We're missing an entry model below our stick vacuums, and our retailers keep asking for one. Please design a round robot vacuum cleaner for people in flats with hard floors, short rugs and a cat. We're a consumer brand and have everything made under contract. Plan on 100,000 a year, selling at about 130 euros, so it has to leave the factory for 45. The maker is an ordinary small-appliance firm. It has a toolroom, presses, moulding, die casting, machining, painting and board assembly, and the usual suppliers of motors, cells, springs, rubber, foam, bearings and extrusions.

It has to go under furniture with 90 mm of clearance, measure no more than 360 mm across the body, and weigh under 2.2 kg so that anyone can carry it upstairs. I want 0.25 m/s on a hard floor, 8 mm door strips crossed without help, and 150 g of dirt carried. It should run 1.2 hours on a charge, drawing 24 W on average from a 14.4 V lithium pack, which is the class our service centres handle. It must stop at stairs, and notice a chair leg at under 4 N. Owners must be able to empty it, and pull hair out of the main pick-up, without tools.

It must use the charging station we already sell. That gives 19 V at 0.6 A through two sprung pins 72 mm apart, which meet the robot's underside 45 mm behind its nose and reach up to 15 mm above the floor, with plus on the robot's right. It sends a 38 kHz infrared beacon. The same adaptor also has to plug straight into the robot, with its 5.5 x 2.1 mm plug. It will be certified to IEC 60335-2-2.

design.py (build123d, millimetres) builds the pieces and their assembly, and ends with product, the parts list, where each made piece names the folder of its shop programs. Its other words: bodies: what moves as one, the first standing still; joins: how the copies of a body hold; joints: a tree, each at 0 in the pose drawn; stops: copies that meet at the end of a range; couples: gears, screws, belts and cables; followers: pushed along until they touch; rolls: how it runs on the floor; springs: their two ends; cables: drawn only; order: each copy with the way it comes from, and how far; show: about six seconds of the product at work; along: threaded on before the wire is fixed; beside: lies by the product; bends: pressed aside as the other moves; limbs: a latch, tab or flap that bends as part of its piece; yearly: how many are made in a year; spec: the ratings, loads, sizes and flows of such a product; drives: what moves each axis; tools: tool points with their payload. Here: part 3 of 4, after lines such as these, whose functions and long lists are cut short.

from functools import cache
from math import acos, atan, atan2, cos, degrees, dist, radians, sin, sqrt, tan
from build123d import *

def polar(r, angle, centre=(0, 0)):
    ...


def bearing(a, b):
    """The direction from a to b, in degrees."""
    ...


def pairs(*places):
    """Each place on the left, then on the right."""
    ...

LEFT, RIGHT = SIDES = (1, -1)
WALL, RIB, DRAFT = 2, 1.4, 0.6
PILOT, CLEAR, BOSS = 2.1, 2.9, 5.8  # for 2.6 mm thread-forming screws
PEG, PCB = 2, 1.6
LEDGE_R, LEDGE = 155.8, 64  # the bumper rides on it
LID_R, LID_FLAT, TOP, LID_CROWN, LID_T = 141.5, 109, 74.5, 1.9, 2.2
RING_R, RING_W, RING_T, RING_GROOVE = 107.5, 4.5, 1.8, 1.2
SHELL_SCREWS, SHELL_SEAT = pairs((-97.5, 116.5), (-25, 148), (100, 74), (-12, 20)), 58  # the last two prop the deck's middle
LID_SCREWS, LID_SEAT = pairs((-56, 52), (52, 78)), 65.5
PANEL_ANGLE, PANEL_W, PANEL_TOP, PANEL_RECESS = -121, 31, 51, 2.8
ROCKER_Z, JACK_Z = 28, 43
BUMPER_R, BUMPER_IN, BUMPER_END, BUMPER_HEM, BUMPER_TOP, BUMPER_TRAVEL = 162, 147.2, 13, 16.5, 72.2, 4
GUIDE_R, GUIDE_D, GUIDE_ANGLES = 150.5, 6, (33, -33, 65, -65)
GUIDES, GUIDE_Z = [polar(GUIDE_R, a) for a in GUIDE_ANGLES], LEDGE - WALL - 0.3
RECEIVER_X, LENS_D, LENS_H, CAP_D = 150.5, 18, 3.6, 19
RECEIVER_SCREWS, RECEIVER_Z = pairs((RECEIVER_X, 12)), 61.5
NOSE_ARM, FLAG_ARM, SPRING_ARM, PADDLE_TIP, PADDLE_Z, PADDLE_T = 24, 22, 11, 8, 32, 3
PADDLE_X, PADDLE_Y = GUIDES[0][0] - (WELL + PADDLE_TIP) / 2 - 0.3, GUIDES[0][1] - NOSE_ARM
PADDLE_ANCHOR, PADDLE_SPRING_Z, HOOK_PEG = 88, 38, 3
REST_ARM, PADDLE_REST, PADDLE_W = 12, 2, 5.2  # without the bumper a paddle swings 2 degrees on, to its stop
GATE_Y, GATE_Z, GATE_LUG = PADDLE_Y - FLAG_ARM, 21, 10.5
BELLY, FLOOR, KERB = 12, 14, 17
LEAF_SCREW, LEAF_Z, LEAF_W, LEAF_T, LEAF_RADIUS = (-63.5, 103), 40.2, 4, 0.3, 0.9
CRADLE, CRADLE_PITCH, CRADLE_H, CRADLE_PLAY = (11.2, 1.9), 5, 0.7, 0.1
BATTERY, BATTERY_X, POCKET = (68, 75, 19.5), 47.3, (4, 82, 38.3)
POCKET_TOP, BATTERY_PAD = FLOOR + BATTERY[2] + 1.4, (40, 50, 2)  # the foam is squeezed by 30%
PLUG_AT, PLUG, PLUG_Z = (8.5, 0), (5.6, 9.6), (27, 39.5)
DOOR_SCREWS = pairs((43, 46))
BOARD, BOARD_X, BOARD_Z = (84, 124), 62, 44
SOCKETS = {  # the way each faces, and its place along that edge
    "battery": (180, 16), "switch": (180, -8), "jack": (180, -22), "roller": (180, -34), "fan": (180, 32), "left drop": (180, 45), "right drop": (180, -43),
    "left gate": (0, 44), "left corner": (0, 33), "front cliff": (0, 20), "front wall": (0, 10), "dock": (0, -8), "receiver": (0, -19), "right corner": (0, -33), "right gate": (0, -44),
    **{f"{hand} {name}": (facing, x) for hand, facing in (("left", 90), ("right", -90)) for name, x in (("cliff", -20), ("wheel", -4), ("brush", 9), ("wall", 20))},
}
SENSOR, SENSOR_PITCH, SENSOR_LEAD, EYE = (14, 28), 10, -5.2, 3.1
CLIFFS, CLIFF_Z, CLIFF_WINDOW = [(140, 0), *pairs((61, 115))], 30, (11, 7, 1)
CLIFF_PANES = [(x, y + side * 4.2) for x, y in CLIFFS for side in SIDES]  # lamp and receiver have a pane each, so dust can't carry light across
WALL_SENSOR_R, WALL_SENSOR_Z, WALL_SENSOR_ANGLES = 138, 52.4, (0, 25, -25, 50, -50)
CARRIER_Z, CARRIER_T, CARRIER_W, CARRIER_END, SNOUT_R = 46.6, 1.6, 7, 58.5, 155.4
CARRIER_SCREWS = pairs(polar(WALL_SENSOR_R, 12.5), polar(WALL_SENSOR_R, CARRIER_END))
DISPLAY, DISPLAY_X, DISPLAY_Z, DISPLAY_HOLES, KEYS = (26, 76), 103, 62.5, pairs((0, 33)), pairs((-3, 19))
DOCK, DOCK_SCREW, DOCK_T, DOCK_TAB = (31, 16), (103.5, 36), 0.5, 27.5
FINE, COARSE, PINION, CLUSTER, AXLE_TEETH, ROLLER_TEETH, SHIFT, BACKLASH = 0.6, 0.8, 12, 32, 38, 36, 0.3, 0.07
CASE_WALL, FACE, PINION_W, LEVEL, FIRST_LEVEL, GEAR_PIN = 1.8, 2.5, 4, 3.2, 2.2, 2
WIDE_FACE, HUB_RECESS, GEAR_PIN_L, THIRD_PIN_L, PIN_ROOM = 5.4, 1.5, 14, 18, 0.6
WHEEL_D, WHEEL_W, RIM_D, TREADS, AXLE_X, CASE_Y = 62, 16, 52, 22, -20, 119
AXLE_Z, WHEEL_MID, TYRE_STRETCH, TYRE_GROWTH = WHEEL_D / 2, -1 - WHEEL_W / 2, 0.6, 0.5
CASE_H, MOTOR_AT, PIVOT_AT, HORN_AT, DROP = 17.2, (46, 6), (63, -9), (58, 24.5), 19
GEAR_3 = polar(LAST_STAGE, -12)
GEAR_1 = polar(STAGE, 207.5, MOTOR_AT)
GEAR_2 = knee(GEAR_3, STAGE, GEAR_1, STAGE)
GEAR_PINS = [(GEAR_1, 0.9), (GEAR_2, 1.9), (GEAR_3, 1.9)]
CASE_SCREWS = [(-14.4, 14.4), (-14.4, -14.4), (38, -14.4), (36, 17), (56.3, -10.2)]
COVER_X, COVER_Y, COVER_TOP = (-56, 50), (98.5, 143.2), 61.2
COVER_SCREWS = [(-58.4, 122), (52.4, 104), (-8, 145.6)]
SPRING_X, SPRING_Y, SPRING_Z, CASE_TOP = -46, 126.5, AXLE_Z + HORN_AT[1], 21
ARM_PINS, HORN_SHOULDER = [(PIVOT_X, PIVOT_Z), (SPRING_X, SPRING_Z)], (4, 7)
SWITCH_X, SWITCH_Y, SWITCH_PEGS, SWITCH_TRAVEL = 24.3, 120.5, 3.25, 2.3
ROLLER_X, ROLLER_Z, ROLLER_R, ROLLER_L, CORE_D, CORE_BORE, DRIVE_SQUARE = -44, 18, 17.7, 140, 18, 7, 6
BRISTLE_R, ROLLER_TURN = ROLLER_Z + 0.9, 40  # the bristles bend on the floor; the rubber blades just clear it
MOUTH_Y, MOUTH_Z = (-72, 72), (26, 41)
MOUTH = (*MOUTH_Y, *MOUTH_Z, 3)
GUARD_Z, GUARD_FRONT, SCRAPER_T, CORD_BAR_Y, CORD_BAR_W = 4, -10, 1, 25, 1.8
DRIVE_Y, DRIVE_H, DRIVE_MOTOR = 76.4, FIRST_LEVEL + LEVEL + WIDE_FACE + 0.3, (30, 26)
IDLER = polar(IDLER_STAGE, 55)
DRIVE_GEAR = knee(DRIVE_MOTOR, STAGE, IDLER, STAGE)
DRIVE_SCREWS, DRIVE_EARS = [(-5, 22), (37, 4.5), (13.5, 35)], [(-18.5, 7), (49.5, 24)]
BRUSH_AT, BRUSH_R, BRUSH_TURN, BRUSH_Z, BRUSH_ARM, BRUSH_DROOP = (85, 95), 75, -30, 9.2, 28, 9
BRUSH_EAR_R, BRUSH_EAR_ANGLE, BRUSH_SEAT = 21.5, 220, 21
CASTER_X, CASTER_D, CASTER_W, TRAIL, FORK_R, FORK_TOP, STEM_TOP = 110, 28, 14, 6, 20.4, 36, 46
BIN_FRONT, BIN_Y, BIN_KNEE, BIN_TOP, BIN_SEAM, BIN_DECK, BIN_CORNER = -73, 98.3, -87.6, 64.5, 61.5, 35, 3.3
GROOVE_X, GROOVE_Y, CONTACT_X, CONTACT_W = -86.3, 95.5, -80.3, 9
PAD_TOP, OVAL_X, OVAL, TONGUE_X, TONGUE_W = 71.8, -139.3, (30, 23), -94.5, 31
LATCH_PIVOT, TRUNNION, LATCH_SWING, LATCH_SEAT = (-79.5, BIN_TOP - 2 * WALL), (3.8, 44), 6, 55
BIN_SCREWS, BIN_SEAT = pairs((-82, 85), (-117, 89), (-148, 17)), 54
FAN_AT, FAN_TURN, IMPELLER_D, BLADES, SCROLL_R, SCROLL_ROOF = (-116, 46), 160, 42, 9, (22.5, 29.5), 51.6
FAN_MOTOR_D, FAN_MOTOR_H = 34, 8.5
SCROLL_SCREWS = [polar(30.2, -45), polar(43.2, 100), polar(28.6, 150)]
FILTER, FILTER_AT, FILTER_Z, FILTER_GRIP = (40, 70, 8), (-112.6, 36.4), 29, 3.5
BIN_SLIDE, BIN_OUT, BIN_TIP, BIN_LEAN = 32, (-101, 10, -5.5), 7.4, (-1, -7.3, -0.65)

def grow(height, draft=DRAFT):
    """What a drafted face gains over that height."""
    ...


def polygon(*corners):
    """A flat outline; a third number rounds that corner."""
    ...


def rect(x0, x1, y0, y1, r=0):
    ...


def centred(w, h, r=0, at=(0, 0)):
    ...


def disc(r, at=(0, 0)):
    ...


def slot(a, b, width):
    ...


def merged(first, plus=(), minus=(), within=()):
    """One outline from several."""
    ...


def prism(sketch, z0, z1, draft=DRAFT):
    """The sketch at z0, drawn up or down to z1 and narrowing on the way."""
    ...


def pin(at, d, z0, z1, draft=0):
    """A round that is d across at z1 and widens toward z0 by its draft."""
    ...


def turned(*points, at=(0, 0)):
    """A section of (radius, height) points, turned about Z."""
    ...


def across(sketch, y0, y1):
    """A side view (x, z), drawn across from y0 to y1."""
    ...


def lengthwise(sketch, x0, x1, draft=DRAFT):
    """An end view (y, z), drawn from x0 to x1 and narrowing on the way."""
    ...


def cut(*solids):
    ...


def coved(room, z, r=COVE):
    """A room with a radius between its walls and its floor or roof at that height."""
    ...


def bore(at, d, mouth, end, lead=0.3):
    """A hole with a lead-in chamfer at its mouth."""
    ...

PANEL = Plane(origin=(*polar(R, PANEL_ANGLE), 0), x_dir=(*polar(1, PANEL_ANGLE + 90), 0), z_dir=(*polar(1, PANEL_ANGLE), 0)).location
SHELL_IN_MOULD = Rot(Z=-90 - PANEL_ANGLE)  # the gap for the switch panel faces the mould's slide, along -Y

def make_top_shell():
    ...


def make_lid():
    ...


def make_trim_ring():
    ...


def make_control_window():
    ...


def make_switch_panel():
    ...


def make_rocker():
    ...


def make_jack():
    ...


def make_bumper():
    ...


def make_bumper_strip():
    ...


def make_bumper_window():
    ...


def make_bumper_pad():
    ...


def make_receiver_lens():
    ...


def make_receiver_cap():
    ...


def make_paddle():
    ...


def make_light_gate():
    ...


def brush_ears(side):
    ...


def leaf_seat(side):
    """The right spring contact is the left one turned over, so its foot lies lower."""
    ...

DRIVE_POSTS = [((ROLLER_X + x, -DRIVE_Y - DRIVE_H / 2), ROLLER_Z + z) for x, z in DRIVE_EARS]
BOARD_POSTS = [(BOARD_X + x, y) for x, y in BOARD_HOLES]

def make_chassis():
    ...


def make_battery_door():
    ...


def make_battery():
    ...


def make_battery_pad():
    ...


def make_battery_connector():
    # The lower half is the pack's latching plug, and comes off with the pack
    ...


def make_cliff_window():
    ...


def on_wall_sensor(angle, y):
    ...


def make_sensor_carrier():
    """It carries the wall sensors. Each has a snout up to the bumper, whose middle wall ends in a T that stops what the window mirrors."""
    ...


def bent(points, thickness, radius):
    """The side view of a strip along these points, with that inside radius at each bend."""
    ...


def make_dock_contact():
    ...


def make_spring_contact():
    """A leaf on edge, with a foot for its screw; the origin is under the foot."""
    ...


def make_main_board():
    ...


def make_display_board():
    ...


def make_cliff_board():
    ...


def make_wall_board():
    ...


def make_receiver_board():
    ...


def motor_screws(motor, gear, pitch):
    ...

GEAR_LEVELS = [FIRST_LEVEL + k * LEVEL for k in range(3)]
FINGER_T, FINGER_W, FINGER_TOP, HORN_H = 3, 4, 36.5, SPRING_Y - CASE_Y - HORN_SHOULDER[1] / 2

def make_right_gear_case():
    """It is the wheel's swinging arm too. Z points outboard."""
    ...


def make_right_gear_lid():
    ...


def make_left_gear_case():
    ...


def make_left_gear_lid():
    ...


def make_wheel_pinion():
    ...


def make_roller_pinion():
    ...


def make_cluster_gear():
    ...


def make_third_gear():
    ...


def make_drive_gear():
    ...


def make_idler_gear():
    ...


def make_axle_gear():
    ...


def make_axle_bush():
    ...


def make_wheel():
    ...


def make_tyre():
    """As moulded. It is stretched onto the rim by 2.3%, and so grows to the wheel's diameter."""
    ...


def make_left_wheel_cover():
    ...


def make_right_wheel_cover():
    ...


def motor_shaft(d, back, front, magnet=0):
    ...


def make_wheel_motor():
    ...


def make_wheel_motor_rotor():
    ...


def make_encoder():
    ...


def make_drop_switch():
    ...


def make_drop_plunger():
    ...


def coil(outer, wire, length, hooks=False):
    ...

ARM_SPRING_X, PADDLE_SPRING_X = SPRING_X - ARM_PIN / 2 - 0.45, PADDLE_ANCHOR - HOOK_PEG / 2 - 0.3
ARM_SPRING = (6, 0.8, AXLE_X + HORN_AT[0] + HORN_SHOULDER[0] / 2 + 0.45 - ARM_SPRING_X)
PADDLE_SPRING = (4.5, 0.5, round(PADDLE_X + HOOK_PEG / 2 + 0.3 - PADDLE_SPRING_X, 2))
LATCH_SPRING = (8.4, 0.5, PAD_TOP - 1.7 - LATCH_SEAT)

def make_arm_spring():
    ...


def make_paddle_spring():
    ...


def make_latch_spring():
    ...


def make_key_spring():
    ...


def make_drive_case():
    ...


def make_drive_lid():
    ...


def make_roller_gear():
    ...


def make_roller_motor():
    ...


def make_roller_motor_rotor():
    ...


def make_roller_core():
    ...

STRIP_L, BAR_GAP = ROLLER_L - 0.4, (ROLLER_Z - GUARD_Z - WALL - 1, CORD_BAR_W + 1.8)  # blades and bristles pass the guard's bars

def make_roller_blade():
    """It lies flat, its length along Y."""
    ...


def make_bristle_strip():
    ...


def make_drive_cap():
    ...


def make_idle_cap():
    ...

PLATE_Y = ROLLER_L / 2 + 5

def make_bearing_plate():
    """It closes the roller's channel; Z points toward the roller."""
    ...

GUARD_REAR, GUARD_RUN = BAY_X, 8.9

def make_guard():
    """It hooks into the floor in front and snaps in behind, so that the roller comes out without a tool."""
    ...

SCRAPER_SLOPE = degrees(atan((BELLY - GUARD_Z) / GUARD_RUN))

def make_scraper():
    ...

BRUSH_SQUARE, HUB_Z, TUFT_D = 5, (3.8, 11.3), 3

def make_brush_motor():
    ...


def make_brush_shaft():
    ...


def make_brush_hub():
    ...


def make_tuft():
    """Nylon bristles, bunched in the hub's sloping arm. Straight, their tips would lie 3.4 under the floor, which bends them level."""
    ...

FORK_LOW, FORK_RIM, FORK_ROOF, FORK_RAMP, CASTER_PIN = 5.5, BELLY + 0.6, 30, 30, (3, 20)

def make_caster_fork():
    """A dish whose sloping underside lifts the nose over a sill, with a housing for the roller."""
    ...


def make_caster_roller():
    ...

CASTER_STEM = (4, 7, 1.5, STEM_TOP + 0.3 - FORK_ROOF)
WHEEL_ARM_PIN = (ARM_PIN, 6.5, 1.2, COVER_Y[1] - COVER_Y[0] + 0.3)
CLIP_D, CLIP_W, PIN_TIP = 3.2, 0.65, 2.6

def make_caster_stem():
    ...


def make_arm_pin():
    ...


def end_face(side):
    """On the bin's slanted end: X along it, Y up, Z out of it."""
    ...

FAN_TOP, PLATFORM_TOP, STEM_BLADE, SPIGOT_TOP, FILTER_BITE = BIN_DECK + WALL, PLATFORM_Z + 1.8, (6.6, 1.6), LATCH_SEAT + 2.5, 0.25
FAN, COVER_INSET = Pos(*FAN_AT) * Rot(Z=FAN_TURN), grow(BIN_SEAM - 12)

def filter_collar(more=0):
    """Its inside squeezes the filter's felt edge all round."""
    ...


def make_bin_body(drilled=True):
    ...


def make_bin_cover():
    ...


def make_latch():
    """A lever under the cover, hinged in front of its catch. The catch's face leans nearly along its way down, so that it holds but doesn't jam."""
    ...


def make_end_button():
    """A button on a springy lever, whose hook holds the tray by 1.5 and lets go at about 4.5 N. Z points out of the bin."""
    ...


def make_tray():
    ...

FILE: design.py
def volute(wall=0):
    """Two half circles that widen anticlockwise to an outlet."""
    small, large, rise = SCROLL_R[0] + wall, SCROLL_R[1] + wall, SCROLL_R[1] - SCROLL_R[0]
    lip, top = polar(small, 110 if wall else 100), rise + large
    corners = [(0, top), *([(lip[0], top)] if wall else [(-12, top), (-12, small + 2), (lip[0], small + 2)]), lip]
    arcs = [Edge.make_three_point_arc(lip, (-small, 0), (0, -small)), Edge.make_three_point_arc((0, -small), (large, rise), (0, top))]
    return Face(Wire(arcs + [Edge.make_line(a, b) for a, b in zip(corners, corners[1:])]))


@cache
def make_scroll():
    top = SCROLL_ROOF + 1.6
    with BuildPart() as scroll:
        add(prism(volute(1.9), SCROLL_ROOF, PLATFORM_TOP, 1.2))
        add(prism(merged(volute(2.3), plus=[slot(polar(15, bearing((0, 0), at)), at, 6.4) for at in SCROLL_SCREWS]), SCROLL_ROOF, top, 0))
        cut(coved(prism(volute(), PLATFORM_TOP, SCROLL_ROOF, 1.2), SCROLL_ROOF))
        cut(pin((0, 0), 6.6, SCROLL_ROOF, top), *[pin(at, CLEAR, SCROLL_ROOF, top) for at in SCROLL_SCREWS], *[pin((s * 8, 0), 2.3, SCROLL_ROOF, top) for s in SIDES])
    return scroll.part


@cache
def make_impeller():
    r, height = IMPELLER_D / 2, 7.8
    with BuildPart() as impeller:
        add(turned((0, 0), (r, 0), (r, -1.4), (6, -1.4), (2.8, -3.4), (2.6, -6.4), (0, -6.4)))
        blade = merged(disc(15.65, (3, -13.5)), minus=[disc(14.35, (3, -13.5)), disc(9)], within=[disc(r - 0.2), rect(0, r, -15, 5)])
        add([Rot(Z=360 / BLADES * k) * prism(blade, -1, -height) for k in range(BLADES)])
        cut(bore((0, 0), 1.94, 0, -6.4))
    return impeller.part


@cache
def make_fan_motor():
    with BuildPart() as motor:
        add(turned((0, 1.5), (3.2, 1.5), (3.2, 0), (FAN_MOTOR_D / 2, 0), (FAN_MOTOR_D / 2, 0.8 - FAN_MOTOR_H), (FAN_MOTOR_D / 2 - 0.8, -FAN_MOTOR_H), (0, -FAN_MOTOR_H)))
        cut(pin((0, 0), 2.06, 1.5 - FAN_MOTOR_H, 2), *[pin((s * 8, 0), 2, -3.5, 0) for s in SIDES])
    return motor.part


@cache
def make_fan_motor_rotor():
    return motor_shaft(2, 1.6 - FAN_MOTOR_H, 10)


@cache
def make_filter():
    length, width, height = FILTER
    with BuildPart() as cassette:
        extrude(centred(length, width, 0.6), height)
        cut(*[across(polygon((x - 1.6, z), (x + 1.6, z), (x, abs(z - height + 0.8))), 1.5 - width / 2, width / 2 - 1.5) for first, z in ((-16, 0), (-14, height)) for x in range(first, 17, 4)])
    return cassette.part


@cache
def make_filter_screen():
    """It caps the filter, keeps fluff and hair off the pleats, and pulls off to be brushed clean."""
    (x, y), floor = FILTER_AT, FILTER_Z - 1.5
    with BuildPart() as screen:
        add(prism(filter_collar(1.8), FILTER_Z + FILTER_GRIP - 0.2, floor))
        cut(prism(filter_collar(), FILTER_Z + FILTER_GRIP, FILTER_Z))
        with BuildSketch(Plane((x, y, floor))):
            with GridLocations(FILTER[0] / 2 - 1.2, 2.3, 2, 29):
                Rectangle(FILTER[0] / 2 - 3, 1.1)
        extrude(amount=FILTER_Z - floor, mode=Mode.SUBTRACT)
    return screen.part


GASKET_T, FLAP_T, FLAP, FLAP_ROOT = 5, 0.5, (151, 24), 7  # the bay squeezes the foam by 1.8, which is 36%
GASKET_BAND, FLAP_SWING = 3.5, 45
GASKET = (MOUTH_Y[0] - GASKET_BAND, MOUTH_Y[1] + GASKET_BAND, MOUTH_Z[0] - GASKET_BAND, MOUTH_Z[1] + GASKET_BAND, 2)


@cache
def make_mouth_gasket():
    with BuildPart() as gasket:
        extrude(merged(rect(*GASKET), minus=[rect(*MOUTH)]), GASKET_T, dir=(0, 0, 1))
    return gasket.part


@cache
def make_flap():
    with BuildPart() as flap:
        extrude(centred(*FLAP, 2), FLAP_T)
    return flap.part


CONTACT_T, CONTACT_RADIUS, CONTACT_DROP, CONTACT_TAIL, CONTACT_HOLE = 0.3, 0.3, 23.5, 7, 1.6


@cache
def make_bin_contact():
    """It hangs over the bin's wall; the origin is its outer corner."""
    with BuildPart() as contact:
        section = bent([(-CONTACT_T / 2, -CONTACT_DROP), (-CONTACT_T / 2, -CONTACT_T / 2), (-CONTACT_TAIL, -CONTACT_T / 2)], CONTACT_T, CONTACT_RADIUS)
        add(lengthwise(section, -CONTACT_W / 2, CONTACT_W / 2, 0))
        cut(pin((0, 2 - CONTACT_TAIL), CONTACT_HOLE, -1, 0))
    return contact.part


# ---------------------------------------------------------------- standard parts
def tapping_screw(length, flange=0, shoulder=(0, 0)):
    d, head = shoulder
    with BuildPart() as screw:
        add(turned((0, -length), (0.25, -length), (1.3, 2.08 - length), (1.3, head), (2.45, head), (2.45, head + 1.25), (1.65, head + 2.16), (0, head + 2.16)))
        if flange:
            add(pin((0, 0), flange, head, head + 0.6))
        if head:
            add(pin((0, 0), d, 0, head))
        cut(prism(centred(2.6, 0.6), head + 1, head + 3, 0), prism(centred(0.6, 2.6), head + 1, head + 3, 0))
    return screw.part


def pan_screw(d, length, head, height):
    with BuildPart() as screw:
        add(turned((0, -length), (0.38 * d, -length), (d / 2, 0.12 * d - length), (d / 2, 0), (head / 2, 0), (head / 2, 0.45 * height), (0.29 * head, height), (0, height)))
        cut(prism(centred(d, 0.22 * d), height / 2, height, 0), prism(centred(0.22 * d, d), height / 2, height, 0))
    return screw.part


def dowel(d, length):
    with BuildPart() as part:
        Cylinder(d / 2, length, align=(Align.CENTER, Align.CENTER, Align.MIN))
        chamfer(part.edges().filter_by(GeomType.CIRCLE), d / 10)
    return part.part


def e_clip():
    with BuildPart() as clip:
        extrude(merged(disc(3.5), minus=[disc(CLIP_D / 2), polygon((0, 1.3), (4, 1.45), (4, -1.45), (0, -1.3))]), 0.6)
    return clip.part


# ---------------------------------------------------------------- where the pieces go
HANDS = {LEFT: "left", RIGHT: "right"}
OVER = Rot(X=180)


def crosswise(x, y, z, side):
    """A frame whose X points forward and whose Z points out to that side."""
    return Plane((x, y, z), x_dir=(1, 0, 0), z_dir=(0, side, 0)).location


def in_module(side, at=(0, 0), z=0, turn=0):
    return crosswise(AXLE_X, side * CASE_Y, AXLE_Z, side) * Pos(at[0], -side * at[1], z) * Rot(Z=-side * turn)


def in_drive(at=(0, 0), z=0, turn=0):
    return crosswise(ROLLER_X, -DRIVE_Y, ROLLER_Z, RIGHT) * Pos(*at, z) * Rot(Z=turn)


def phases(*meshes):
    """The turn of each gear of a train, from its output back: (centre, teeth, next centre, its teeth)."""
    turns = [0]
    for here, count, there, other in meshes:
        way = bearing(here, there)
        turns.append(way + 180 + 180 / other - (turns[-1] - way) * count / other)
    return turns[1:]


def handed(x, y, z, side):
    """A place on the left, or the same on the right with the piece turned round."""
    return Pos(x, side * y, z) * Rot(Z=0 if side == LEFT else 180)


def downward(places, z):
    return [Pos(*at, z) for at in places]


def upward(places, z):
    return [Pos(*at, z) * OVER for at in places]


def forward(x, y, z):
    return Pos(x, y, z) * Rot(Y=90)


def socket_mouth(name):
    """Where a socket's mouth lies on the main board's edge, and the way it faces."""
    facing, along = SOCKETS[name]
    x, y = polar(1, facing)
    return ((round(x) * BOARD[0] / 2, along) if round(x) else (along, round(y) * BOARD[1] / 2)), facing


def on_encoder(side):
    return in_module(side, MOTOR_AT, -WHEEL_CAN - 1.2, WHEEL_MOTOR_TURN + 180 * (side == LEFT))


def on_arm_pin(side, x, z):
    """Under the head of a pin that goes in through the wheel cover from outboard."""
    return crosswise(x, side * (COVER_Y[1] - grow(z - KERB)), z, -side)


def on_brush_motor(side):
    return Pos(BRUSH_AT[0], side * BRUSH_AT[1], BRUSH_SEAT) * Rot(Z=side * BRUSH_EAR_ANGLE)


def on_brush(side):
    return Pos(BRUSH_AT[0], side * BRUSH_AT[1], BRUSH_Z) * Rot(Z=-side * BRUSH_TURN)


WHEEL_TRAIN = [((0, 0), AXLE_TEETH, GEAR_3, PINION), (GEAR_3, CLUSTER, GEAR_2, PINION), (GEAR_2, CLUSTER, GEAR_1, PINION), (GEAR_1, CLUSTER, MOTOR_AT, PINION)]

ROLLER_TRAIN = [((0, 0), ROLLER_TEETH, IDLER, CLUSTER), (IDLER, CLUSTER, DRIVE_GEAR, PINION), (DRIVE_GEAR, CLUSTER, DRIVE_MOTOR, PINION)]
WHEEL_TURNS, ROLLER_TURNS = phases(*WHEEL_TRAIN), phases(*ROLLER_TRAIN)
WHEEL_MOTOR_TURN, ROLLER_MOTOR_TURN = bearing(MOTOR_AT, GEAR_1) + 90, bearing(DRIVE_MOTOR, DRIVE_GEAR) + 90
PINION_Z, WHEEL_CAN, FAN_SEAT, FLANGE = FIRST_LEVEL - 0.1, 30.8, SCROLL_ROOF + 1.6, 7
ROLLER_AXIS = crosswise(ROLLER_X, 0, ROLLER_Z, RIGHT)
ROLLER = ROLLER_AXIS * Rot(Z=ROLLER_TURN)
SCRAPER_SEAT = Pos(GUARD_REAR, 0, BELLY) * Rot(Y=SCRAPER_SLOPE) * Pos(9.9, 0, 0) * OVER
BIN_FACE = Plane((BIN_FRONT + grow(12), 0, 0), x_dir=(0, 1, 0), z_dir=(1, 0, grow(1))).location

BIN_SWING = Vector(BIN_OUT) + Vector(BIN_SLIDE, 0, 0)
BIN_AXIS = BIN_SWING.cross(BIN_SWING.cross(Vector(BIN_LEAN))).normalized()
BIN_CENTRE = Vector(-110 - BIN_SLIDE, 0, 40) + BIN_SWING / 2 - BIN_AXIS.cross(BIN_SWING) / (2 * tan(radians(BIN_TIP / 2)))
BIN = Pos(BIN_CENTRE) * Location((0, 0, 0), BIN_AXIS, -BIN_TIP) * Pos(-BIN_CENTRE) * Pos(-BIN_SLIDE, 0, 0)
FLAP_SEAT = BIN * BIN_FACE * Pos(sum(MOUTH_Y) / 2, 36, -2.1 - FLAP_T)

if __name__ == "__main__":
    screw, flange_screw, horn_screw = tapping_screw(8), tapping_screw(8, FLANGE), tapping_screw(8, FLANGE, HORN_SHOULDER)
    m3, m2_5, m2 = pan_screw(3, 5, 5.6, 2.4), pan_screw(2.5, 5, 5, 2.1), pan_screw(2, 4, 4, 1.6)
    gear_pin, third_pin, caster_pin = dowel(GEAR_PIN, GEAR_PIN_L), dowel(GEAR_PIN, THIRD_PIN_L), dowel(*CASTER_PIN)
    clip = e_clip()
    assembly = Compound(children=[
        Location() * make_chassis(),  # Chassis-1
        SHELL_IN_MOULD.inverse() * make_top_shell(),  # Top shell-1
        Location() * make_lid(),  # Lid-1
        Pos(0, 0, TOP - RING_GROOVE) * make_trim_ring(),  # Trim ring-1
        Location() * make_control_window(),  # Control window-1
        *[place * screw for place in upward(SHELL_SCREWS, SHELL_SEAT - WALL)],  # Shell screw
        *[place * screw for place in upward(LID_SCREWS, LID_SEAT - WALL)],  # Lid screw
        PANEL * make_switch_panel(),  # Switch panel-1
        PANEL * Pos(0, ROCKER_Z, -PANEL_RECESS) * make_rocker(),  # Rocker switch-1
        PANEL * Pos(0, JACK_Z, -PANEL_RECESS) * make_jack(),  # Charging jack-1
        Pos(DISPLAY_X, 0, DISPLAY_Z - PCB) * make_display_board(),  # Display board-1
        *[Pos(DISPLAY_X, 0) * place * screw for place in upward(DISPLAY_HOLES, DISPLAY_Z - PCB)],  # Display screw
        *[Pos(DISPLAY_X + x, y, DISPLAY_Z) * make_key_spring() for x, y in KEYS],  # Key spring
        Location() * make_sensor_carrier(),  # Sensor carrier-1
        *[place * screw for place in downward(CARRIER_SCREWS, CARRIER_Z + CARRIER_T)],  # Carrier screw
        *[Rot(Z=a) * Pos(WALL_SENSOR_R, 0, WALL_SENSOR_Z + PCB) * OVER * make_wall_board() for a in WALL_SENSOR_ANGLES],  # Wall sensor board
        *[place * screw for place in downward([on_wall_sensor(a, SENSOR_PITCH) for a in WALL_SENSOR_ANGLES], WALL_SENSOR_Z + PCB)],  # Wall sensor screw
        Location() * make_bumper(),  # Bumper-1
        Location() * make_bumper_strip(),  # Bumper strip-1
        Location() * make_bumper_window(),  # Bumper window-1
        Location() * make_bumper_pad(),  # Bumper pad-1
        *[place * screw for place in upward(GUIDES, GUIDE_Z - WALL)],  # Bumper screw
        Pos(RECEIVER_X, 0, BUMPER_TOP) * make_receiver_lens(),  # Receiver lens-1
        Pos(RECEIVER_X, 0, BUMPER_TOP + LENS_H) * make_receiver_cap(),  # Receiver cap-1
        Pos(RECEIVER_X, 0, RECEIVER_Z - PCB) * make_receiver_board(),  # Receiver board-1
        *[place * screw for place in upward(RECEIVER_SCREWS, RECEIVER_Z - PCB)],  # Receiver screw
        *[handed(PADDLE_X, PADDLE_Y, PADDLE_Z, s) * make_paddle() for s in SIDES],  # Paddle
        *[place * flange_screw for place in downward(pairs((PADDLE_X, PADDLE_Y)), PADDLE_Z + PADDLE_T + 0.3)],  # Paddle screw
        *[forward(PADDLE_SPRING_X, s * (PADDLE_Y - SPRING_ARM), PADDLE_SPRING_Z) * Rot(Z=90) * make_paddle_spring() for s in SIDES],  # Paddle spring
        *[handed(PADDLE_X, GATE_Y, GATE_Z, s) * make_light_gate() for s in SIDES],  # Light gate
        *[place * screw for place in downward(pairs((PADDLE_X, GATE_Y + GATE_LUG)), GATE_Z + 2)],  # Gate screw
        Pos(BOARD_X, 0, BOARD_Z) * make_main_board(),  # Main board-1
        *[place * screw for place in downward(BOARD_POSTS, BOARD_Z + PCB)],  # Board screw
        Pos(BATTERY_X, 0, FLOOR) * make_battery(),  # Battery-1
        Pos(BATTERY_X, 0, POCKET_TOP - BATTERY_PAD[2]) * make_battery_pad(),  # Battery pad-1
        Pos(*PLUG_AT, POCKET_TOP) * make_battery_connector(),  # Battery connector-1
        Pos(0, 0, BELLY) * make_battery_door(),  # Battery door-1
        *[place * screw for place in upward(DOOR_SCREWS, BELLY)],  # Door screw
        *[place * make_cliff_board() for place in upward(CLIFFS, CLIFF_Z + PCB)],  # Cliff sensor board
        *[Pos(x, y + SENSOR_PITCH, CLIFF_Z + PCB) * screw for x, y in CLIFFS],  # Cliff sensor screw
        *[place * make_cliff_window() for place in downward(CLIFF_PANES, BELLY)],  # Cliff window
        *[place * make_dock_contact() for place in downward(pairs(DOCK_SCREW), BELLY - DOCK_T)],  # Dock contact
        *[place * screw for place in upward(pairs(DOCK_SCREW), BELLY - DOCK_T)],  # Dock screw
        Pos(*LEAF_SCREW, leaf_seat(LEFT)) * make_spring_contact(),  # Spring contact-1
        Pos(LEAF_SCREW[0], -LEAF_SCREW[1], leaf_seat(RIGHT) + LEAF_T) * OVER * make_spring_contact(),  # Spring contact-2
        *[Pos(LEAF_SCREW[0], s * LEAF_SCREW[1], leaf_seat(s) + LEAF_T) * screw for s in SIDES],  # Contact screw
        Location() * make_left_wheel_cover(),  # Left wheel cover-1
        Location() * make_right_wheel_cover(),  # Right wheel cover-1
        *[place * screw for place in upward([(x, s * y) for s in SIDES for x, y in COVER_SCREWS], KERB - WALL)],  # Cover screw
        in_module(LEFT) * make_left_gear_case(),  # Left gear case-1
        in_module(RIGHT) * make_right_gear_case(),  # Right gear case-1
        in_module(LEFT) * make_left_gear_lid(),  # Left gear lid-1
        in_module(RIGHT) * make_right_gear_lid(),  # Right gear lid-1
        *[in_module(s, at, CASE_H + WALL) * screw for s in SIDES for at in CASE_SCREWS],  # Case screw
        *[in_module(s, MOTOR_AT, 0, WHEEL_MOTOR_TURN) * make_wheel_motor() for s in SIDES],  # Wheel motor
        *[in_module(s, MOTOR_AT) * make_wheel_motor_rotor() for s in SIDES],  # Wheel motor rotor
        *[on_encoder(s) * make_encoder() for s in SIDES],  # Wheel encoder
        *[in_module(s, at, CASE_WALL) * m3 for s in SIDES for at in motor_screws(MOTOR_AT, GEAR_1, 17)],  # Wheel motor screw
        *[in_module(s, MOTOR_AT, PINION_Z, WHEEL_TURNS[3]) * make_wheel_pinion() for s in SIDES],  # Wheel pinion
        *[in_module(s, at, end) * gear_pin for s in SIDES for at, end in GEAR_PINS[:2]],  # Gear pin
        *[in_module(s, *GEAR_PINS[2]) * third_pin for s in SIDES],  # Third gear pin
        *[in_module(s, GEAR_1, GEAR_LEVELS[0], WHEEL_TURNS[2]) * make_cluster_gear() for s in SIDES],  # First gear
        *[in_module(s, GEAR_2, GEAR_LEVELS[1], WHEEL_TURNS[1]) * make_cluster_gear() for s in SIDES],  # Second gear
        *[in_module(s, GEAR_3, GEAR_LEVELS[2], WHEEL_TURNS[0]) * make_third_gear() for s in SIDES],  # Third gear
        *[in_module(s) * make_axle_gear() for s in SIDES],  # Axle gear
        *[in_module(s) * make_axle_bush() for s in SIDES],  # Axle bush
        *[in_module(s, z=WHEEL_MID) * make_wheel() for s in SIDES],  # Wheel
        *[in_module(s, z=WHEEL_MID) * make_tyre() for s in SIDES],  # Tyre
        *[in_module(s, z=WHEEL_MID - 1) * OVER * flange_screw for s in SIDES],  # Wheel screw
        *[on_arm_pin(s, *at) * make_arm_pin() for s in SIDES for at in ARM_PINS],  # Arm pin
        *[on_arm_pin(s, *at) * Pos(0, 0, WHEEL_ARM_PIN[-1] + 0.02) * Rot(Z=180) * clip for s in SIDES for at in ARM_PINS],  # Arm clip
        *[forward(ARM_SPRING_X, s * SPRING_Y, SPRING_Z) * make_arm_spring() for s in SIDES],  # Arm spring
        *[in_module(s, HORN_AT, HORN_H) * horn_screw for s in SIDES],  # Horn screw
        *[Pos(SWITCH_X, s * SWITCH_Y, COVER_TOP) * make_drop_switch() for s in SIDES],  # Drop switch
        *[Pos(SWITCH_X, s * SWITCH_Y, COVER_TOP) * make_drop_plunger() for s in SIDES],  # Drop switch plunger
        in_drive() * make_drive_case(),  # Drive case-1
        in_drive() * make_drive_lid(),  # Drive lid-1
        *[in_drive(at, DRIVE_H + WALL) * screw for at in DRIVE_SCREWS],  # Drive lid screw
        *[Pos(*at, height + 2) * screw for at, height in DRIVE_POSTS],  # Drive screw
        in_drive(DRIVE_MOTOR, 0, ROLLER_MOTOR_TURN) * make_roller_motor(),  # Roller motor-1
        in_drive(DRIVE_MOTOR) * make_roller_motor_rotor(),  # Roller motor rotor-1
        *[in_drive(at, CASE_WALL) * m2_5 for at in motor_screws(DRIVE_MOTOR, DRIVE_GEAR, 16)],  # Roller motor screw
        in_drive(DRIVE_MOTOR, PINION_Z, ROLLER_TURNS[2]) * make_roller_pinion(),  # Roller pinion-1
        *[in_drive(at, 0.9) * gear_pin for at in (DRIVE_GEAR, IDLER)],  # Drive pin
        in_drive(DRIVE_GEAR, GEAR_LEVELS[0], ROLLER_TURNS[1]) * make_drive_gear(),  # Drive gear-1
        in_drive(IDLER, GEAR_LEVELS[1], ROLLER_TURNS[0]) * make_idler_gear(),  # Idler gear-1
        in_drive(turn=ROLLER_TURN) * make_roller_gear(),  # Roller gear-1
        ROLLER * Pos(0, 0, -ROLLER_L / 2) * make_roller_core(),  # Roller core-1
        *[ROLLER * Rot(Z=a) * Rot(X=90) * make_roller_blade() for a in (0, 180)],  # Roller blade
        *[ROLLER * Rot(Z=a) * Pos(0, 0, -STRIP_L / 2) * make_bristle_strip() for a in (90, 270)],  # Bristle strip
        ROLLER * Pos(0, 0, ROLLER_L / 2) * make_drive_cap(),  # Drive cap-1
        ROLLER * OVER * Pos(0, 0, ROLLER_L / 2) * make_idle_cap(),  # Idle cap-1
        ROLLER_AXIS * Pos(0, 0, -PLATE_Y) * make_bearing_plate(),  # Bearing plate-1
        Location() * make_guard(),  # Roller guard-1
        SCRAPER_SEAT * make_scraper(),  # Scraper-1
        *[on_brush_motor(s) * make_brush_motor() for s in SIDES],  # Brush motor
        *[on_brush(s) * Pos(0, 0, BRUSH_SEAT - BRUSH_Z) * make_brush_shaft() for s in SIDES],  # Brush motor shaft
        *[place * screw for s in SIDES for place in downward(brush_ears(s), BRUSH_SEAT + WALL)],  # Brush motor screw
        *[on_brush(s) * make_brush_hub() for s in SIDES],  # Brush hub
        *[on_brush(s) * Rot(Z=120 * k) * make_tuft() for s in SIDES for k in range(3)],  # Bristle tuft
        *[place * flange_screw for place in upward(pairs(BRUSH_AT), HUB_Z[0] + 2.2)],  # Brush screw
        Pos(CASTER_X, 0) * make_caster_fork(),  # Caster fork-1
        crosswise(CASTER_X - TRAIL, 0, CASTER_D / 2, LEFT) * make_caster_roller(),  # Caster roller-1
        crosswise(CASTER_X - TRAIL, -CASTER_PIN[1] / 2, CASTER_D / 2, LEFT) * caster_pin,  # Caster pin-1
        Pos(CASTER_X, 0, FORK_ROOF) * make_caster_stem(),  # Caster stem-1
        Pos(CASTER_X, 0, FORK_TOP) * coil(9, 2.35, 0.8),  # Caster washer-1
        Pos(CASTER_X, 0, FORK_ROOF + CASTER_STEM[-1] + 0.02) * clip,  # Caster clip-1
        BIN * make_bin_body(),  # Bin body-1
        BIN * make_bin_cover(),  # Bin cover-1
        BIN * make_tray(),  # Bin tray-1
        *[BIN * place * screw for place in upward(BIN_SCREWS, BIN_SEAT - WALL)],  # Bin screw
        BIN * make_latch(),  # Latch-1
        BIN * Pos(OVAL_X, 0, LATCH_SEAT) * make_latch_spring(),  # Latch spring-1
        *[BIN * end_face(s) * make_end_button() for s in SIDES],  # End button
        *[BIN * handed(CONTACT_X, GROOVE_Y + 0.25, BIN_SEAM - CONTACT_T, s) * make_bin_contact() for s in SIDES],  # Bin contact
        BIN * BIN_FACE * make_mouth_gasket(),  # Mouth gasket-1
        FLAP_SEAT * make_flap(),  # Mouth flap-1
        BIN * Pos(*FILTER_AT, FILTER_Z) * make_filter(),  # Filter-1
        BIN * make_filter_screen(),  # Filter screen-1
        BIN * FAN * make_scroll(),  # Fan scroll-1
        *[BIN * FAN * place * screw for place in downward(SCROLL_SCREWS, FAN_SEAT)],  # Scroll screw
        BIN * FAN * Pos(0, 0, FAN_SEAT) * OVER * make_fan_motor(),  # Fan motor-1
        BIN * Pos(*FAN_AT, FAN_SEAT) * OVER * make_fan_motor_rotor(),  # Fan motor rotor-1
        *[BIN * FAN * place * m2 for place in upward([(-8, 0), (8, 0)], SCROLL_ROOF)],  # Fan motor screw
        BIN * Pos(*FAN_AT, SCROLL_ROOF - 2) * make_impeller(),  # Impeller-1
    ])


# ---------------------------------------------------------------- the product
def copies(name, count, first=1):
    return [f"{name}-{k}" for k in range(first, first + count)]


def number(side):
    return 1 if side == LEFT else 2


def share(name, count, side):
    """That side's copies, of which each side has this many."""
    return copies(name, count, 1 + count * (number(side) - 1))


def spot(place, *offset):
    return [round(v, 3) for v in (place * Pos(*(offset or (0, 0, 0)))).position]


def way(place, *direction):
    return [round(v, 5) for v in (place * Pos(*direction)).position - place.position]


def made(material, finish, folder=None, **more):
    return {"material": material, "finish": finish, "folder": folder, **more}


def unit(name, grams, finish, material="steel", **more):
    return {"bought": name, "grams": grams, "finish": finish, "material": material, **more}


def tapped(d, pitch, apart, depth):
    return [{"male": False, "d": d, "pitch": pitch, "from": [s * apart / 2, 0, 0], "to": [s * apart / 2, 0, -depth]} for s in SIDES]


def hinge(name, on, at, axis, **more):
    return {"name": name, "type": "hinge", "on": on, "moves": name, "at": list(at), "axis": list(axis), **more}


def put(what, direction=None, travel=30, **more):
    step = {"put": [what] if isinstance(what, str) else what, **more}
    return {**step, "from": list(direction), "travel": travel} if direction else step


def group(name, *steps):
    return {"group": name, "steps": list(steps)}


UP, DOWN, AHEAD, ASTERN, ACROSS = (0, 0, 1), (0, 0, -1), (1, 0, 0), (-1, 0, 0), (0, 1, 0)
GLOSS, BLACK, MATT, ACETAL, RUBBER = "#0b0b0d plastic", "#17171b plastic", "#202127 plastic", "#ecebe4 plastic", "black rubber"
WHEEL_MOTOR = "370 DC motor 14.4 V 3 W 5500 rpm with knurled shaft and Hall encoder"
ROLLER_MOTOR = "385 DC motor 14.4 V 6 W 6000 rpm with knurled shaft"
BRUSH_MOTOR = "side brush gear motor 14.4 V 1 W 160 rpm"
FAN_MOTOR = "brushless fan motor 14.4 V 8 W 15000 rpm with knurled shaft and built-in driver"
MICROSWITCH = "subminiature detector switch 30 V 0.1 A, closing after 0.8 of 2.3 mm"
SELF_TAPPING = [{"male": True, "d": 2.6, "pitch": -0.9, "from": [0, 0, 0], "to": [0, 0, -8]}]
SCREWS = ["Shell", "Lid", "Display", "Carrier", "Wall sensor", "Bumper", "Receiver", "Gate", "Board", "Door", "Cliff sensor", "Dock", "Contact", "Cover", "Case",
          "Drive lid", "Drive", "Brush motor", "Bin", "Scroll"]

PIECES = {
    "Chassis": made("ABS", BLACK), "Top shell": made("ABS", GLOSS), "Lid": made("ABS", GLOSS), "Trim ring": made("ABS", "#c4c6ce paint"),
    "Control window": made("PC", "#1d161b plastic"), "Switch panel": made("ABS", BLACK),
    "Bumper": made("ABS", GLOSS), "Bumper strip": made("ABS", BLACK), "Bumper window": made("PC", "#15111a plastic"), "Bumper pad": made("rubber EPDM", RUBBER),
    "Receiver lens": made("PC", "clear"), "Receiver cap": made("ABS", "#34343b plastic"), "Paddle": made("acetal (POM)", ACETAL),
    "Battery door": made("ABS", BLACK), "Battery pad": made("foam", "#2a2a2c foam"), "Cliff window": made("PC", "clear"), "Sensor carrier": made("ABS", BLACK),
    "Dock contact": made("brass C260", "nickel"), "Spring contact": made("phosphor bronze", "nickel", flexible=True), "Bin contact": made("brass C260", "nickel"),
    **{f"{name} board": made("FR4", "green") for name in ("Main", "Display", "Cliff sensor", "Wall sensor", "Receiver")},
    **{f"{name} spring": made("spring steel", "zinc steel") for name in ("Arm", "Paddle", "Latch")}, "Key spring": made("spring steel", "nickel"),
    **{f"{hand} {name}": made("ABS", BLACK) for hand in ("Left", "Right") for name in ("wheel cover", "gear case")},
    "Left gear lid": made("PA6", BLACK), "Right gear lid": made("PA6", BLACK),
    **{name: made("acetal (POM)", ACETAL, "cluster_gear") for name in ("First gear", "Second gear")},
    **{name: made("acetal (POM)", ACETAL) for name in ("Wheel pinion", "Third gear", "Axle gear", "Roller pinion", "Drive gear", "Idler gear", "Roller gear", "Bearing plate")},
    "Wheel": made("ABS", MATT), "Tyre": made("rubber NR", RUBBER), "Drive case": made("PA6", BLACK), "Drive lid": made("PA6", BLACK),
    "Roller core": made("ABS", MATT), "Roller blade": made("rubber EPDM", "#8d9096 rubber"), "Drive cap": made("PA6", "#8d9096 plastic"), "Idle cap": made("PA6", "#8d9096 plastic"),
    "Roller guard": made("ABS", MATT), "Scraper": made("rubber EPDM", RUBBER), "Brush hub": made("TPE", RUBBER),
    "Caster fork": made("PA6", BLACK), "Caster roller": made("PA6", ACETAL),
    **{name: made("cold-heading steel C10C", "zinc steel") for name in ("Caster stem", "Arm pin")},
    "Bin body": made("ABS", MATT), "Bin cover": made("ABS", MATT), "Bin tray": made("PC", "#d9dadf plastic"), "Latch": made("ABS", MATT), "End button": made("ABS", MATT, flexible=True),
    "Mouth gasket": made("foam", "#2a2a2c foam"), "Mouth flap": made("rubber EPDM", "#8d9096 rubber"), "Filter screen": made("ABS", MATT), "Fan scroll": made("ABS", BLACK), "Impeller": made("PA6", ACETAL),
    "Rocker switch": unit("snap-in rocker switch 21 x 15, 250 V 6 A", 4, BLACK, "PA6"),
    "Charging jack": unit("snap-in DC jack 5.5 x 2.1, 24 V 3 A", 3, BLACK, "PA6"),
    "Battery": unit("lithium-ion battery pack 4 x 18650, 14.4 V 2500 mAh, with protection circuit and thermistor", 190, "#2f6fc4 plastic"),
    "Battery connector": unit("snap-in panel connector with latching plug, 3 poles, 3 A", 1, ACETAL, "PA6"),
    "Light gate": unit("slotted photo-interrupter 3.3 V with pull-up and lug", 1.2, BLACK, "PC"),
    "Wheel motor": unit(WHEEL_MOTOR, 51, "zinc steel", threads=tapped(3, 0.5, 17, 4)), "Wheel motor rotor": unit(WHEEL_MOTOR, 3, "steel"), "Wheel encoder": unit(WHEEL_MOTOR, 2, "green", "FR4"),
    "Roller motor": unit(ROLLER_MOTOR, 70, "zinc steel", threads=tapped(2.5, 0.45, 16, 4)), "Roller motor rotor": unit(ROLLER_MOTOR, 1.6, "steel"),
    "Brush motor": unit(BRUSH_MOTOR, 46, "#d8d6cc plastic", "acetal (POM)"), "Brush motor shaft": unit(BRUSH_MOTOR, 2, ACETAL, "acetal (POM)"),
    "Fan motor": unit(FAN_MOTOR, 31, "zinc steel", threads=tapped(2, 0.4, 16, 3.5)), "Fan motor rotor": unit(FAN_MOTOR, 0.5, "steel"),
    "Drop switch": unit(MICROSWITCH, 0.6, BLACK, "PA6"), "Drop switch plunger": unit(MICROSWITCH, 0.1, "red plastic", "PA6"),
    "Axle bush": unit("sintered bronze bush 8 x 11 x 5", 1.5, "bronze", "sintered bronze"),
    "Filter": unit("pleated HEPA filter with felt edge 70 x 40 x 8", 6, "#f2f2ee paper", "felt"),
    "Bristle strip": unit("nylon strip brush with T-shaped back, 140 long", 3, "#34343b plastic", "PA6", flexible=True),
    "Bristle tuft": unit("nylon bristle tuft 3 x 58", 0.4, GLOSS, "PA6", flexible=True),
    **{f"{name} screw": {"bought": "TAPPING 2.6x8"} for name in SCREWS},
    **{f"{name} screw": unit("washer-head tapping screw 2.6 x 8", 0.5, "zinc steel", threads=SELF_TAPPING) for name in ("Paddle", "Wheel", "Brush")},
    "Horn screw": unit("tapping screw 2.6 x 8 with a 4 x 7 shoulder", 1.2, "zinc steel", threads=SELF_TAPPING),
    # These are ordered with a nylon locking patch
    "Wheel motor screw": {"bought": "ISO7045 M3x5"}, "Roller motor screw": {"bought": "ISO7045 M2.5x5"}, "Fan motor screw": {"bought": "ISO7045 M2x4"},
    "Gear pin": {"bought": "ISO2338 2x14"}, "Third gear pin": {"bought": "ISO2338 2x18"}, "Drive pin": {"bought": "ISO2338 2x14"}, "Caster pin": {"bought": "ISO2338 3x20"},
    "Caster washer": {"bought": "NYLON M4"}, "Caster clip": {"bought": "DIN6799 3.2"}, "Arm clip": {"bought": "DIN6799 3.2"},
}
for piece_name, piece in PIECES.items():
    if "folder" in piece:
        piece["folder"] = piece["folder"] or piece_name.lower().replace(" ", "_")

BIN_UP, BIN_DOWN, BIN_AHEAD = way(BIN, *UP), way(BIN, *DOWN), way(BIN, *AHEAD)
PADDLE_SWING = degrees(atan(BUMPER_TRAVEL / NOSE_ARM)) + 1

BODIES = {
    "frame": [],
    "bumper": ["Bumper-1", "Bumper strip-1", "Bumper window-1", "Bumper pad-1", *copies("Bumper screw", 4), "Receiver lens-1", "Receiver cap-1", "Receiver board-1", *copies("Receiver screw", 2)],
    "roller": ["Roller core-1", *copies("Roller blade", 2), *copies("Bristle strip", 2), "Drive cap-1", "Idle cap-1", "Roller gear-1"],
    "idler": ["Idler gear-1"], "drive gear": ["Drive gear-1"], "roller rotor": ["Roller motor rotor-1", "Roller pinion-1"],
    "caster swivel": ["Caster fork-1", "Caster pin-1", "Caster stem-1", "Caster washer-1", "Caster clip-1"], "caster roller": ["Caster roller-1"],
    "bin": ["Bin body-1", "Bin cover-1", "Bin tray-1", *copies("Bin screw", 6), "Latch spring-1", *copies("End button", 2), *copies("Bin contact", 2), "Mouth gasket-1", "Mouth flap-1", "Filter-1", "Filter screen-1",
            "Fan scroll-1", *copies("Scroll screw", 3), "Fan motor-1", *copies("Fan motor screw", 2)],
    "latch": ["Latch-1"], "fan": ["Fan motor rotor-1", "Impeller-1"],
}
JOINS = [
    ["Trim ring-1", "Lid-1", "glue"], ["Receiver lens-1", "Bumper-1", "glue"], ["Receiver cap-1", "Receiver lens-1", "glue"], ["Scraper-1", "Roller guard-1", "glue"],
    *[[copy, "Bin cover-1", "glue"] for copy in copies("End button", 2)], *[[copy, "Chassis-1", "glue"] for copy in copies("Cliff window", 6)],
    # These are stuck on with double-sided tape, the flap along its top edge only
    ["Control window-1", "Top shell-1", "glue"], ["Bumper window-1", "Bumper-1", "glue"], ["Bumper pad-1", "Bumper-1", "glue"], ["Battery pad-1", "Chassis-1", "glue"],
    ["Mouth gasket-1", "Bin body-1", "glue"], ["Mouth flap-1", "Bin body-1", "glue"],
    ["Rocker switch-1", "Switch panel-1", "snap"], ["Charging jack-1", "Switch panel-1", "snap"], ["Battery connector-1", "Chassis-1", "snap"], ["Caster clip-1", "Caster stem-1", "snap"],
    *[[*pair, "snap"] for pair in zip(copies("Arm clip", 4), copies("Arm pin", 4))], *[["Bin tray-1", copy, "snap"] for copy in copies("End button", 2)],
    ["Roller pinion-1", "Roller motor rotor-1", "press"], ["Impeller-1", "Fan motor rotor-1", "press"], ["Filter-1", "Bin body-1", "press"], ["Filter-1", "Filter screen-1", "press"],
    ["Caster stem-1", "Caster fork-1", "press"], ["Caster pin-1", "Caster fork-1", "snap"], ["Roller guard-1", "Chassis-1", "snap"],
    ["Drive cap-1", "Roller core-1", "press"], ["Idle cap-1", "Roller core-1", "press"],  # in use the squares drive, and gear and bearing plate shut the caps in
    *[[copy, "Display board-1", "solder"] for copy in copies("Key spring", 2)],  # the wire's end goes through the pad's hole
]
JOINTS = [
    # The bumper also skews by nearly a degree in its slots, so the gate on the side that is hit opens first
    {"name": "bumper", "type": "slide", "on": "frame", "moves": "bumper", "at": [GUIDE_R, 0, LEDGE], "axis": list(ASTERN), "range": [0, BUMPER_TRAVEL - 0.1]},
    hinge("roller", "frame", spot(ROLLER), ACROSS), hinge("idler", "frame", spot(in_drive(IDLER, 7)), ACROSS),
    hinge("drive gear", "frame", spot(in_drive(DRIVE_GEAR, 5)), ACROSS), hinge("roller rotor", "frame", spot(in_drive(DRIVE_MOTOR)), ACROSS),
    hinge("caster swivel", "frame", (CASTER_X, 0, FORK_TOP + 5), UP), hinge("caster roller", "caster swivel", (CASTER_X - TRAIL, 0, CASTER_D / 2), ACROSS),
    {"name": "bin", "type": "turn-slide", "on": "frame", "moves": "bin", "at": list(BIN_CENTRE), "axis": list(AHEAD), "about": list(BIN_AXIS),
     "range": {"slide": [0, BIN_SLIDE], "turn": [0, BIN_TIP]}, "comes_out": True, "after": {"latch": LATCH_SWING}},
    hinge("latch", "bin", spot(BIN, LATCH_PIVOT[0], 0, LATCH_PIVOT[1]), way(BIN, 0, -1, 0), range=[0, LATCH_SWING]),
    hinge("fan", "bin", spot(BIN, *FAN_AT, FAN_SEAT), BIN_UP),
]
STOPS = [
    {"joint": "bumper", "at": 0, "between": ["Bumper-1", "Top shell-1"]}, {"joint": "bumper", "at": BUMPER_TRAVEL - 0.1, "between": ["Bumper-1", "Top shell-1"]},
    {"joint": "latch", "at": 0, "between": ["Latch-1", "Bin cover-1"]}, {"joint": "latch", "at": LATCH_SWING, "between": ["Latch-1", "Bin body-1"]},
]
COUPLES = [
    {"follows": "idler", "drive": "roller", "ratio": -ROLLER_TEETH / CLUSTER, "between": ["Idler gear-1", "Roller gear-1"]},
    {"follows": "drive gear", "drive": "idler", "ratio": -CLUSTER / PINION, "between": ["Drive gear-1", "Idler gear-1"]},
    {"follows": "roller rotor", "drive": "drive gear", "ratio": -CLUSTER / PINION, "between": ["Roller pinion-1", "Drive gear-1"]},
]
DRIVES = [
    {"joint": "roller", "by": ["Roller motor-1", "Roller motor rotor-1"], "rated": 0.045, "peak": 0.25, "speed": 4500},
    {"joint": "fan", "by": ["Fan motor-1", "Fan motor rotor-1"], "rated": 0.004, "peak": 0.01, "speed": 90000},
]
SPRINGS = [{"copy": "Latch spring-1", "from": ["bin", spot(BIN, OVAL_X, 0, LATCH_SEAT)], "to": ["latch", spot(BIN, OVAL_X, 0, LATCH_SEAT + LATCH_SPRING[2])]}]
FOLLOWERS, MODULES, BRUSHES = [], [], []

for side, hand in HANDS.items():
    n, out, inward = number(side), (0, side, 0), (0, -side, 0)
    arm, wheel, brush, paddle, plunger = (f"{hand} {name}" for name in ("arm", "wheel", "brush", "paddle", "drop switch"))
    case, lid, cover = (f"{hand.title()} {name}-1" for name in ("gear case", "gear lid", "wheel cover"))
    motor = [f"Wheel motor-{n}", f"Wheel motor rotor-{n}", f"Wheel encoder-{n}"]
    gears = [f"{name}-{n}" for name in ("Axle gear", "Third gear", "Second gear", "First gear", "Wheel pinion")]
    shafts = [wheel, *[f"{hand} {name}" for name in ("third gear", "second gear", "first gear", "rotor")]]
    spring_y = side * (PADDLE_Y - SPRING_ARM)
    BODIES |= {
        arm: [case, lid, *share("Case screw", len(CASE_SCREWS), side), motor[0], motor[2], *share("Wheel motor screw", 2, side), *share("Gear pin", 2, side), f"Third gear pin-{n}", f"Axle bush-{n}", f"Horn screw-{n}"],
        **{shaft: [gear] for shaft, gear in zip(shafts, gears)},
        brush: [f"Brush motor shaft-{n}", f"Brush hub-{n}", *share("Bristle tuft", 3, side), f"Brush screw-{n}"],
        paddle: [f"Paddle-{n}"], plunger: [f"Drop switch plunger-{n}"],
    }
    BODIES[wheel] += [f"Wheel-{n}", f"Tyre-{n}", f"Wheel screw-{n}"]
    BODIES[shafts[-1]].append(motor[1])
    JOINS += [
        [gears[-1], motor[1], "press"], *[[tuft, f"Brush hub-{n}", "overmould"] for tuft in share("Bristle tuft", 3, side)],
        [f"Axle bush-{n}", case, "press"], [f"Drop switch-{n}", cover, "press"],  # the wheel's hub and a rib of the top shell shut these in
        [f"Tyre-{n}", f"Wheel-{n}", "press"],  # it is stretched over the rim's keys
    ]
    JOINTS += [
        hinge(arm, "frame", spot(in_module(side, PIVOT_AT)), (0, -1, 0), range=[0, DROP], lifted=True),
        hinge(wheel, arm, spot(in_module(side)), ACROSS),
        *[hinge(shaft, arm, spot(in_module(side, mesh[2], 8)), ACROSS) for shaft, mesh in zip(shafts[1:], WHEEL_TRAIN)],
        hinge(brush, "frame", spot(on_brush(side)), (0, 0, -side)),
        hinge(paddle, "frame", (PADDLE_X, side * PADDLE_Y, PADDLE_Z), (0, 0, side), range=[-PADDLE_REST, PADDLE_SWING]),
        {"name": plunger, "type": "slide", "on": "frame", "moves": plunger, "at": [SWITCH_X + 3, side * SWITCH_Y, COVER_TOP + 2.9], "axis": list(ASTERN), "range": [0, SWITCH_TRAVEL]},
    ]
    STOPS += [{"joint": arm, "at": angle, "between": [case, cover]} for angle in (0, DROP)] + [{"joint": paddle, "at": -PADDLE_REST, "between": [f"Paddle-{n}", "Chassis-1"]}]
    COUPLES += [{"follows": shafts[k + 1], "drive": shafts[k], "ratio": -mesh[1] / mesh[3], "between": [gears[k + 1], gears[k]]} for k, mesh in enumerate(WHEEL_TRAIN)]
    FOLLOWERS += [{"joint": paddle, "between": [f"Paddle-{n}", "Bumper strip-1"], "toward": -1}, {"joint": plunger, "between": [f"Drop switch plunger-{n}", case], "toward": -1}]
    DRIVES += [{"joint": wheel, "by": motor[:2], "rated": 0.15, "peak": 0.5, "speed": 550},
               {"joint": brush, "by": [f"Brush motor-{n}", f"Brush motor shaft-{n}"], "rated": 0.03, "peak": 0.08, "speed": 960}]
    SPRINGS += [
        {"copy": f"Arm spring-{n}", "from": ["frame", [ARM_SPRING_X, side * SPRING_Y, SPRING_Z]], "to": [arm, [ARM_SPRING_X + ARM_SPRING[2], side * SPRING_Y, SPRING_Z]]},
        {"copy": f"Paddle spring-{n}", "from": ["frame", [PADDLE_SPRING_X, spring_y, PADDLE_SPRING_Z]], "to": [paddle, [PADDLE_SPRING_X + PADDLE_SPRING[2], spring_y, PADDLE_SPRING_Z]]},
    ]
    MODULES += [
        group(wheel, put(f"Wheel-{n}"), put(f"Tyre-{n}", inward, 20)),
        group(f"{hand} spring", put(f"Horn screw-{n}"), put(f"Arm spring-{n}", inward, 20)),
        group(arm, put(case), put(f"Axle bush-{n}", out), put(motor, inward), put(share("Wheel motor screw", 2, side), out), put(gears[-1], out), put([*share("Gear pin", 2, side), f"Third gear pin-{n}"], out),
              *[put(gear, out) for gear in gears[-2::-1]], put(lid, out), put(share("Case screw", len(CASE_SCREWS), side), out), put(f"@{hand} spring", out),
              put(f"@{wheel}", inward, 45), put(f"Wheel screw-{n}", inward)),
        group(f"{hand} module", put(cover), put(f"@{arm}", DOWN, 60), put(share("Arm pin", 2, side), out, 55), put(share("Arm clip", 2, side), AHEAD, 8),
              put([f"Drop switch-{n}", f"Drop switch plunger-{n}"], UP, 10)),
        put(f"@{hand} module", UP, 80),
    ]
    BRUSHES += [group(brush, put(share("Bristle tuft", 3, side)), put(f"Brush hub-{n}", UP)), put(f"@{brush}", DOWN, 15)]

PANEL_OUT, TO_RIGHT = way(PANEL, *UP), (0, -1, 0)
ORDER = [
    put("Chassis-1"), put(copies("Cliff window", 6), DOWN), put("Battery pad-1", DOWN), put("Battery connector-1", UP),
    put(copies("Dock contact", 2), DOWN), put(copies("Dock screw", 2), DOWN),
    group("caster", put("Caster fork-1"), put("Caster stem-1", DOWN, 50), put("Caster washer-1", UP)), put("@caster", DOWN, 45), put("Caster clip-1", ASTERN, 8),
    group("caster roller", put("Caster roller-1"), put("Caster pin-1", ACROSS)), put("@caster roller", DOWN),
    put(copies("Light gate", 2), UP), put(copies("Gate screw", 2), UP), put(copies("Paddle", 2), UP), put(copies("Paddle screw", 2), UP), put(copies("Paddle spring", 2), UP),
    put(copies("Spring contact", 2), path=[[0, 0, CRADLE_H + 0.1], [19, 0, 0], [0, 0, 30]]), put(copies("Contact screw", 2), UP),
    *[put([f"Brush motor-{n}", f"Brush motor shaft-{n}"], UP, 50) for n in (1, 2)], put(copies("Brush motor screw", 6), UP),
    group("roller drive", put("Drive case-1"), put(["Roller motor-1", "Roller motor rotor-1"], ACROSS), put(copies("Roller motor screw", 2), TO_RIGHT), put("Roller pinion-1", TO_RIGHT),
          put(copies("Drive pin", 2), TO_RIGHT), *[put(name, TO_RIGHT) for name in ("Drive gear-1", "Idler gear-1", "Roller gear-1", "Drive lid-1")], put(copies("Drive lid screw", 3), TO_RIGHT)),
    put("@roller drive", UP, 70), put(copies("Drive screw", 2), UP, 50),
    *MODULES, put(copies("Cover screw", 6), DOWN), put(copies("Cliff sensor board", 3), UP), put(copies("Cliff sensor screw", 3), UP),
    put("Main board-1", UP), put(copies("Board screw", 4), UP),
    # Every lead of the chassis is plugged in while it lies open. Those of display and receiver are long enough to plug with shell and bumper held 70 above it
    group("wall sensors", put("Sensor carrier-1"), put(copies("Wall sensor board", 5), UP), put(copies("Wall sensor screw", 5), UP)), put("@wall sensors", UP), put(copies("Carrier screw", 4), UP),
    group("switch panel", put("Switch panel-1"), put("Rocker switch-1", PANEL_OUT), put("Charging jack-1", PANEL_OUT)), put("@switch panel", UP, 60),
    group("display", put("Display board-1"), put(copies("Key spring", 2), UP)),
    group("top", put("Top shell-1"), put("Lid-1", UP), put(copies("Lid screw", 4), DOWN), put("Trim ring-1", UP), put("Control window-1", UP), put("@display", DOWN), put(copies("Display screw", 2), DOWN)),
    put("@top", UP, 70), put(copies("Shell screw", 8), DOWN, 60),
    group("bumper", put("Bumper-1"), put("Bumper window-1", AHEAD), put("Bumper pad-1", AHEAD), put("Receiver lens-1", UP), put("Receiver cap-1", UP), put("Receiver board-1", DOWN), put(copies("Receiver screw", 2), DOWN)),
    put("@bumper", UP, 70), put("Bumper strip-1", DOWN, 60), put(copies("Bumper screw", 4), DOWN, 60),
    put("Battery-1", DOWN), put("Battery door-1", DOWN), put(copies("Door screw", 2), DOWN),
    group("roller", put("Roller core-1"), put(copies("Roller blade", 2) + copies("Bristle strip", 2), ACROSS, 150), put("Drive cap-1", TO_RIGHT), put("Idle cap-1", ACROSS), put("Bearing plate-1", ACROSS)),
    put("@roller", path=[[0, 7.2, 0], [0, 0, -45]]),
    group("guard", put("Roller guard-1"), put("Scraper-1", way(SCRAPER_SEAT, *UP))),
    put("@guard", turn={"at": [GUARD_FRONT, 0, BELLY], "axis": list(TO_RIGHT), "angle": 20}, path=[[-3, 0, 0], [0, 0, -30]]),
    *BRUSHES, put(copies("Brush screw", 2), DOWN),
    group("fan", put("Fan scroll-1"), put(["Fan motor-1", "Fan motor rotor-1"], BIN_UP), put(copies("Fan motor screw", 2), BIN_DOWN), put("Impeller-1", BIN_DOWN)),
    group("bin", put("Bin body-1"), put("@fan", BIN_UP), put(copies("Scroll screw", 3), BIN_UP), put(copies("Bin contact", 2), BIN_UP),
          *[put(f"End button-{number(s)}", path=[way(BIN * end_face(s), 0, 0, -2.55), way(BIN, 0, 0, 50)]) for s in SIDES],
          put("Latch spring-1", BIN_UP), put("Latch-1", BIN_UP, 40), put("Bin cover-1", BIN_UP), put(copies("Bin screw", 6), BIN_DOWN, 50),
          put("Filter-1", BIN_DOWN), put("Filter screen-1", BIN_DOWN), put("Mouth flap-1", path=[way(BIN, -3, 0, 0), way(BIN, 0, 0, -40)]), put("Mouth gasket-1", BIN_AHEAD)),
    put("@bin", ASTERN, 40), put("Bin tray-1", BIN_DOWN),
]

RED_WIRE, BLACK_WIRE, RIBBON, CORE = "red plastic", "black plastic", "grey plastic", 1
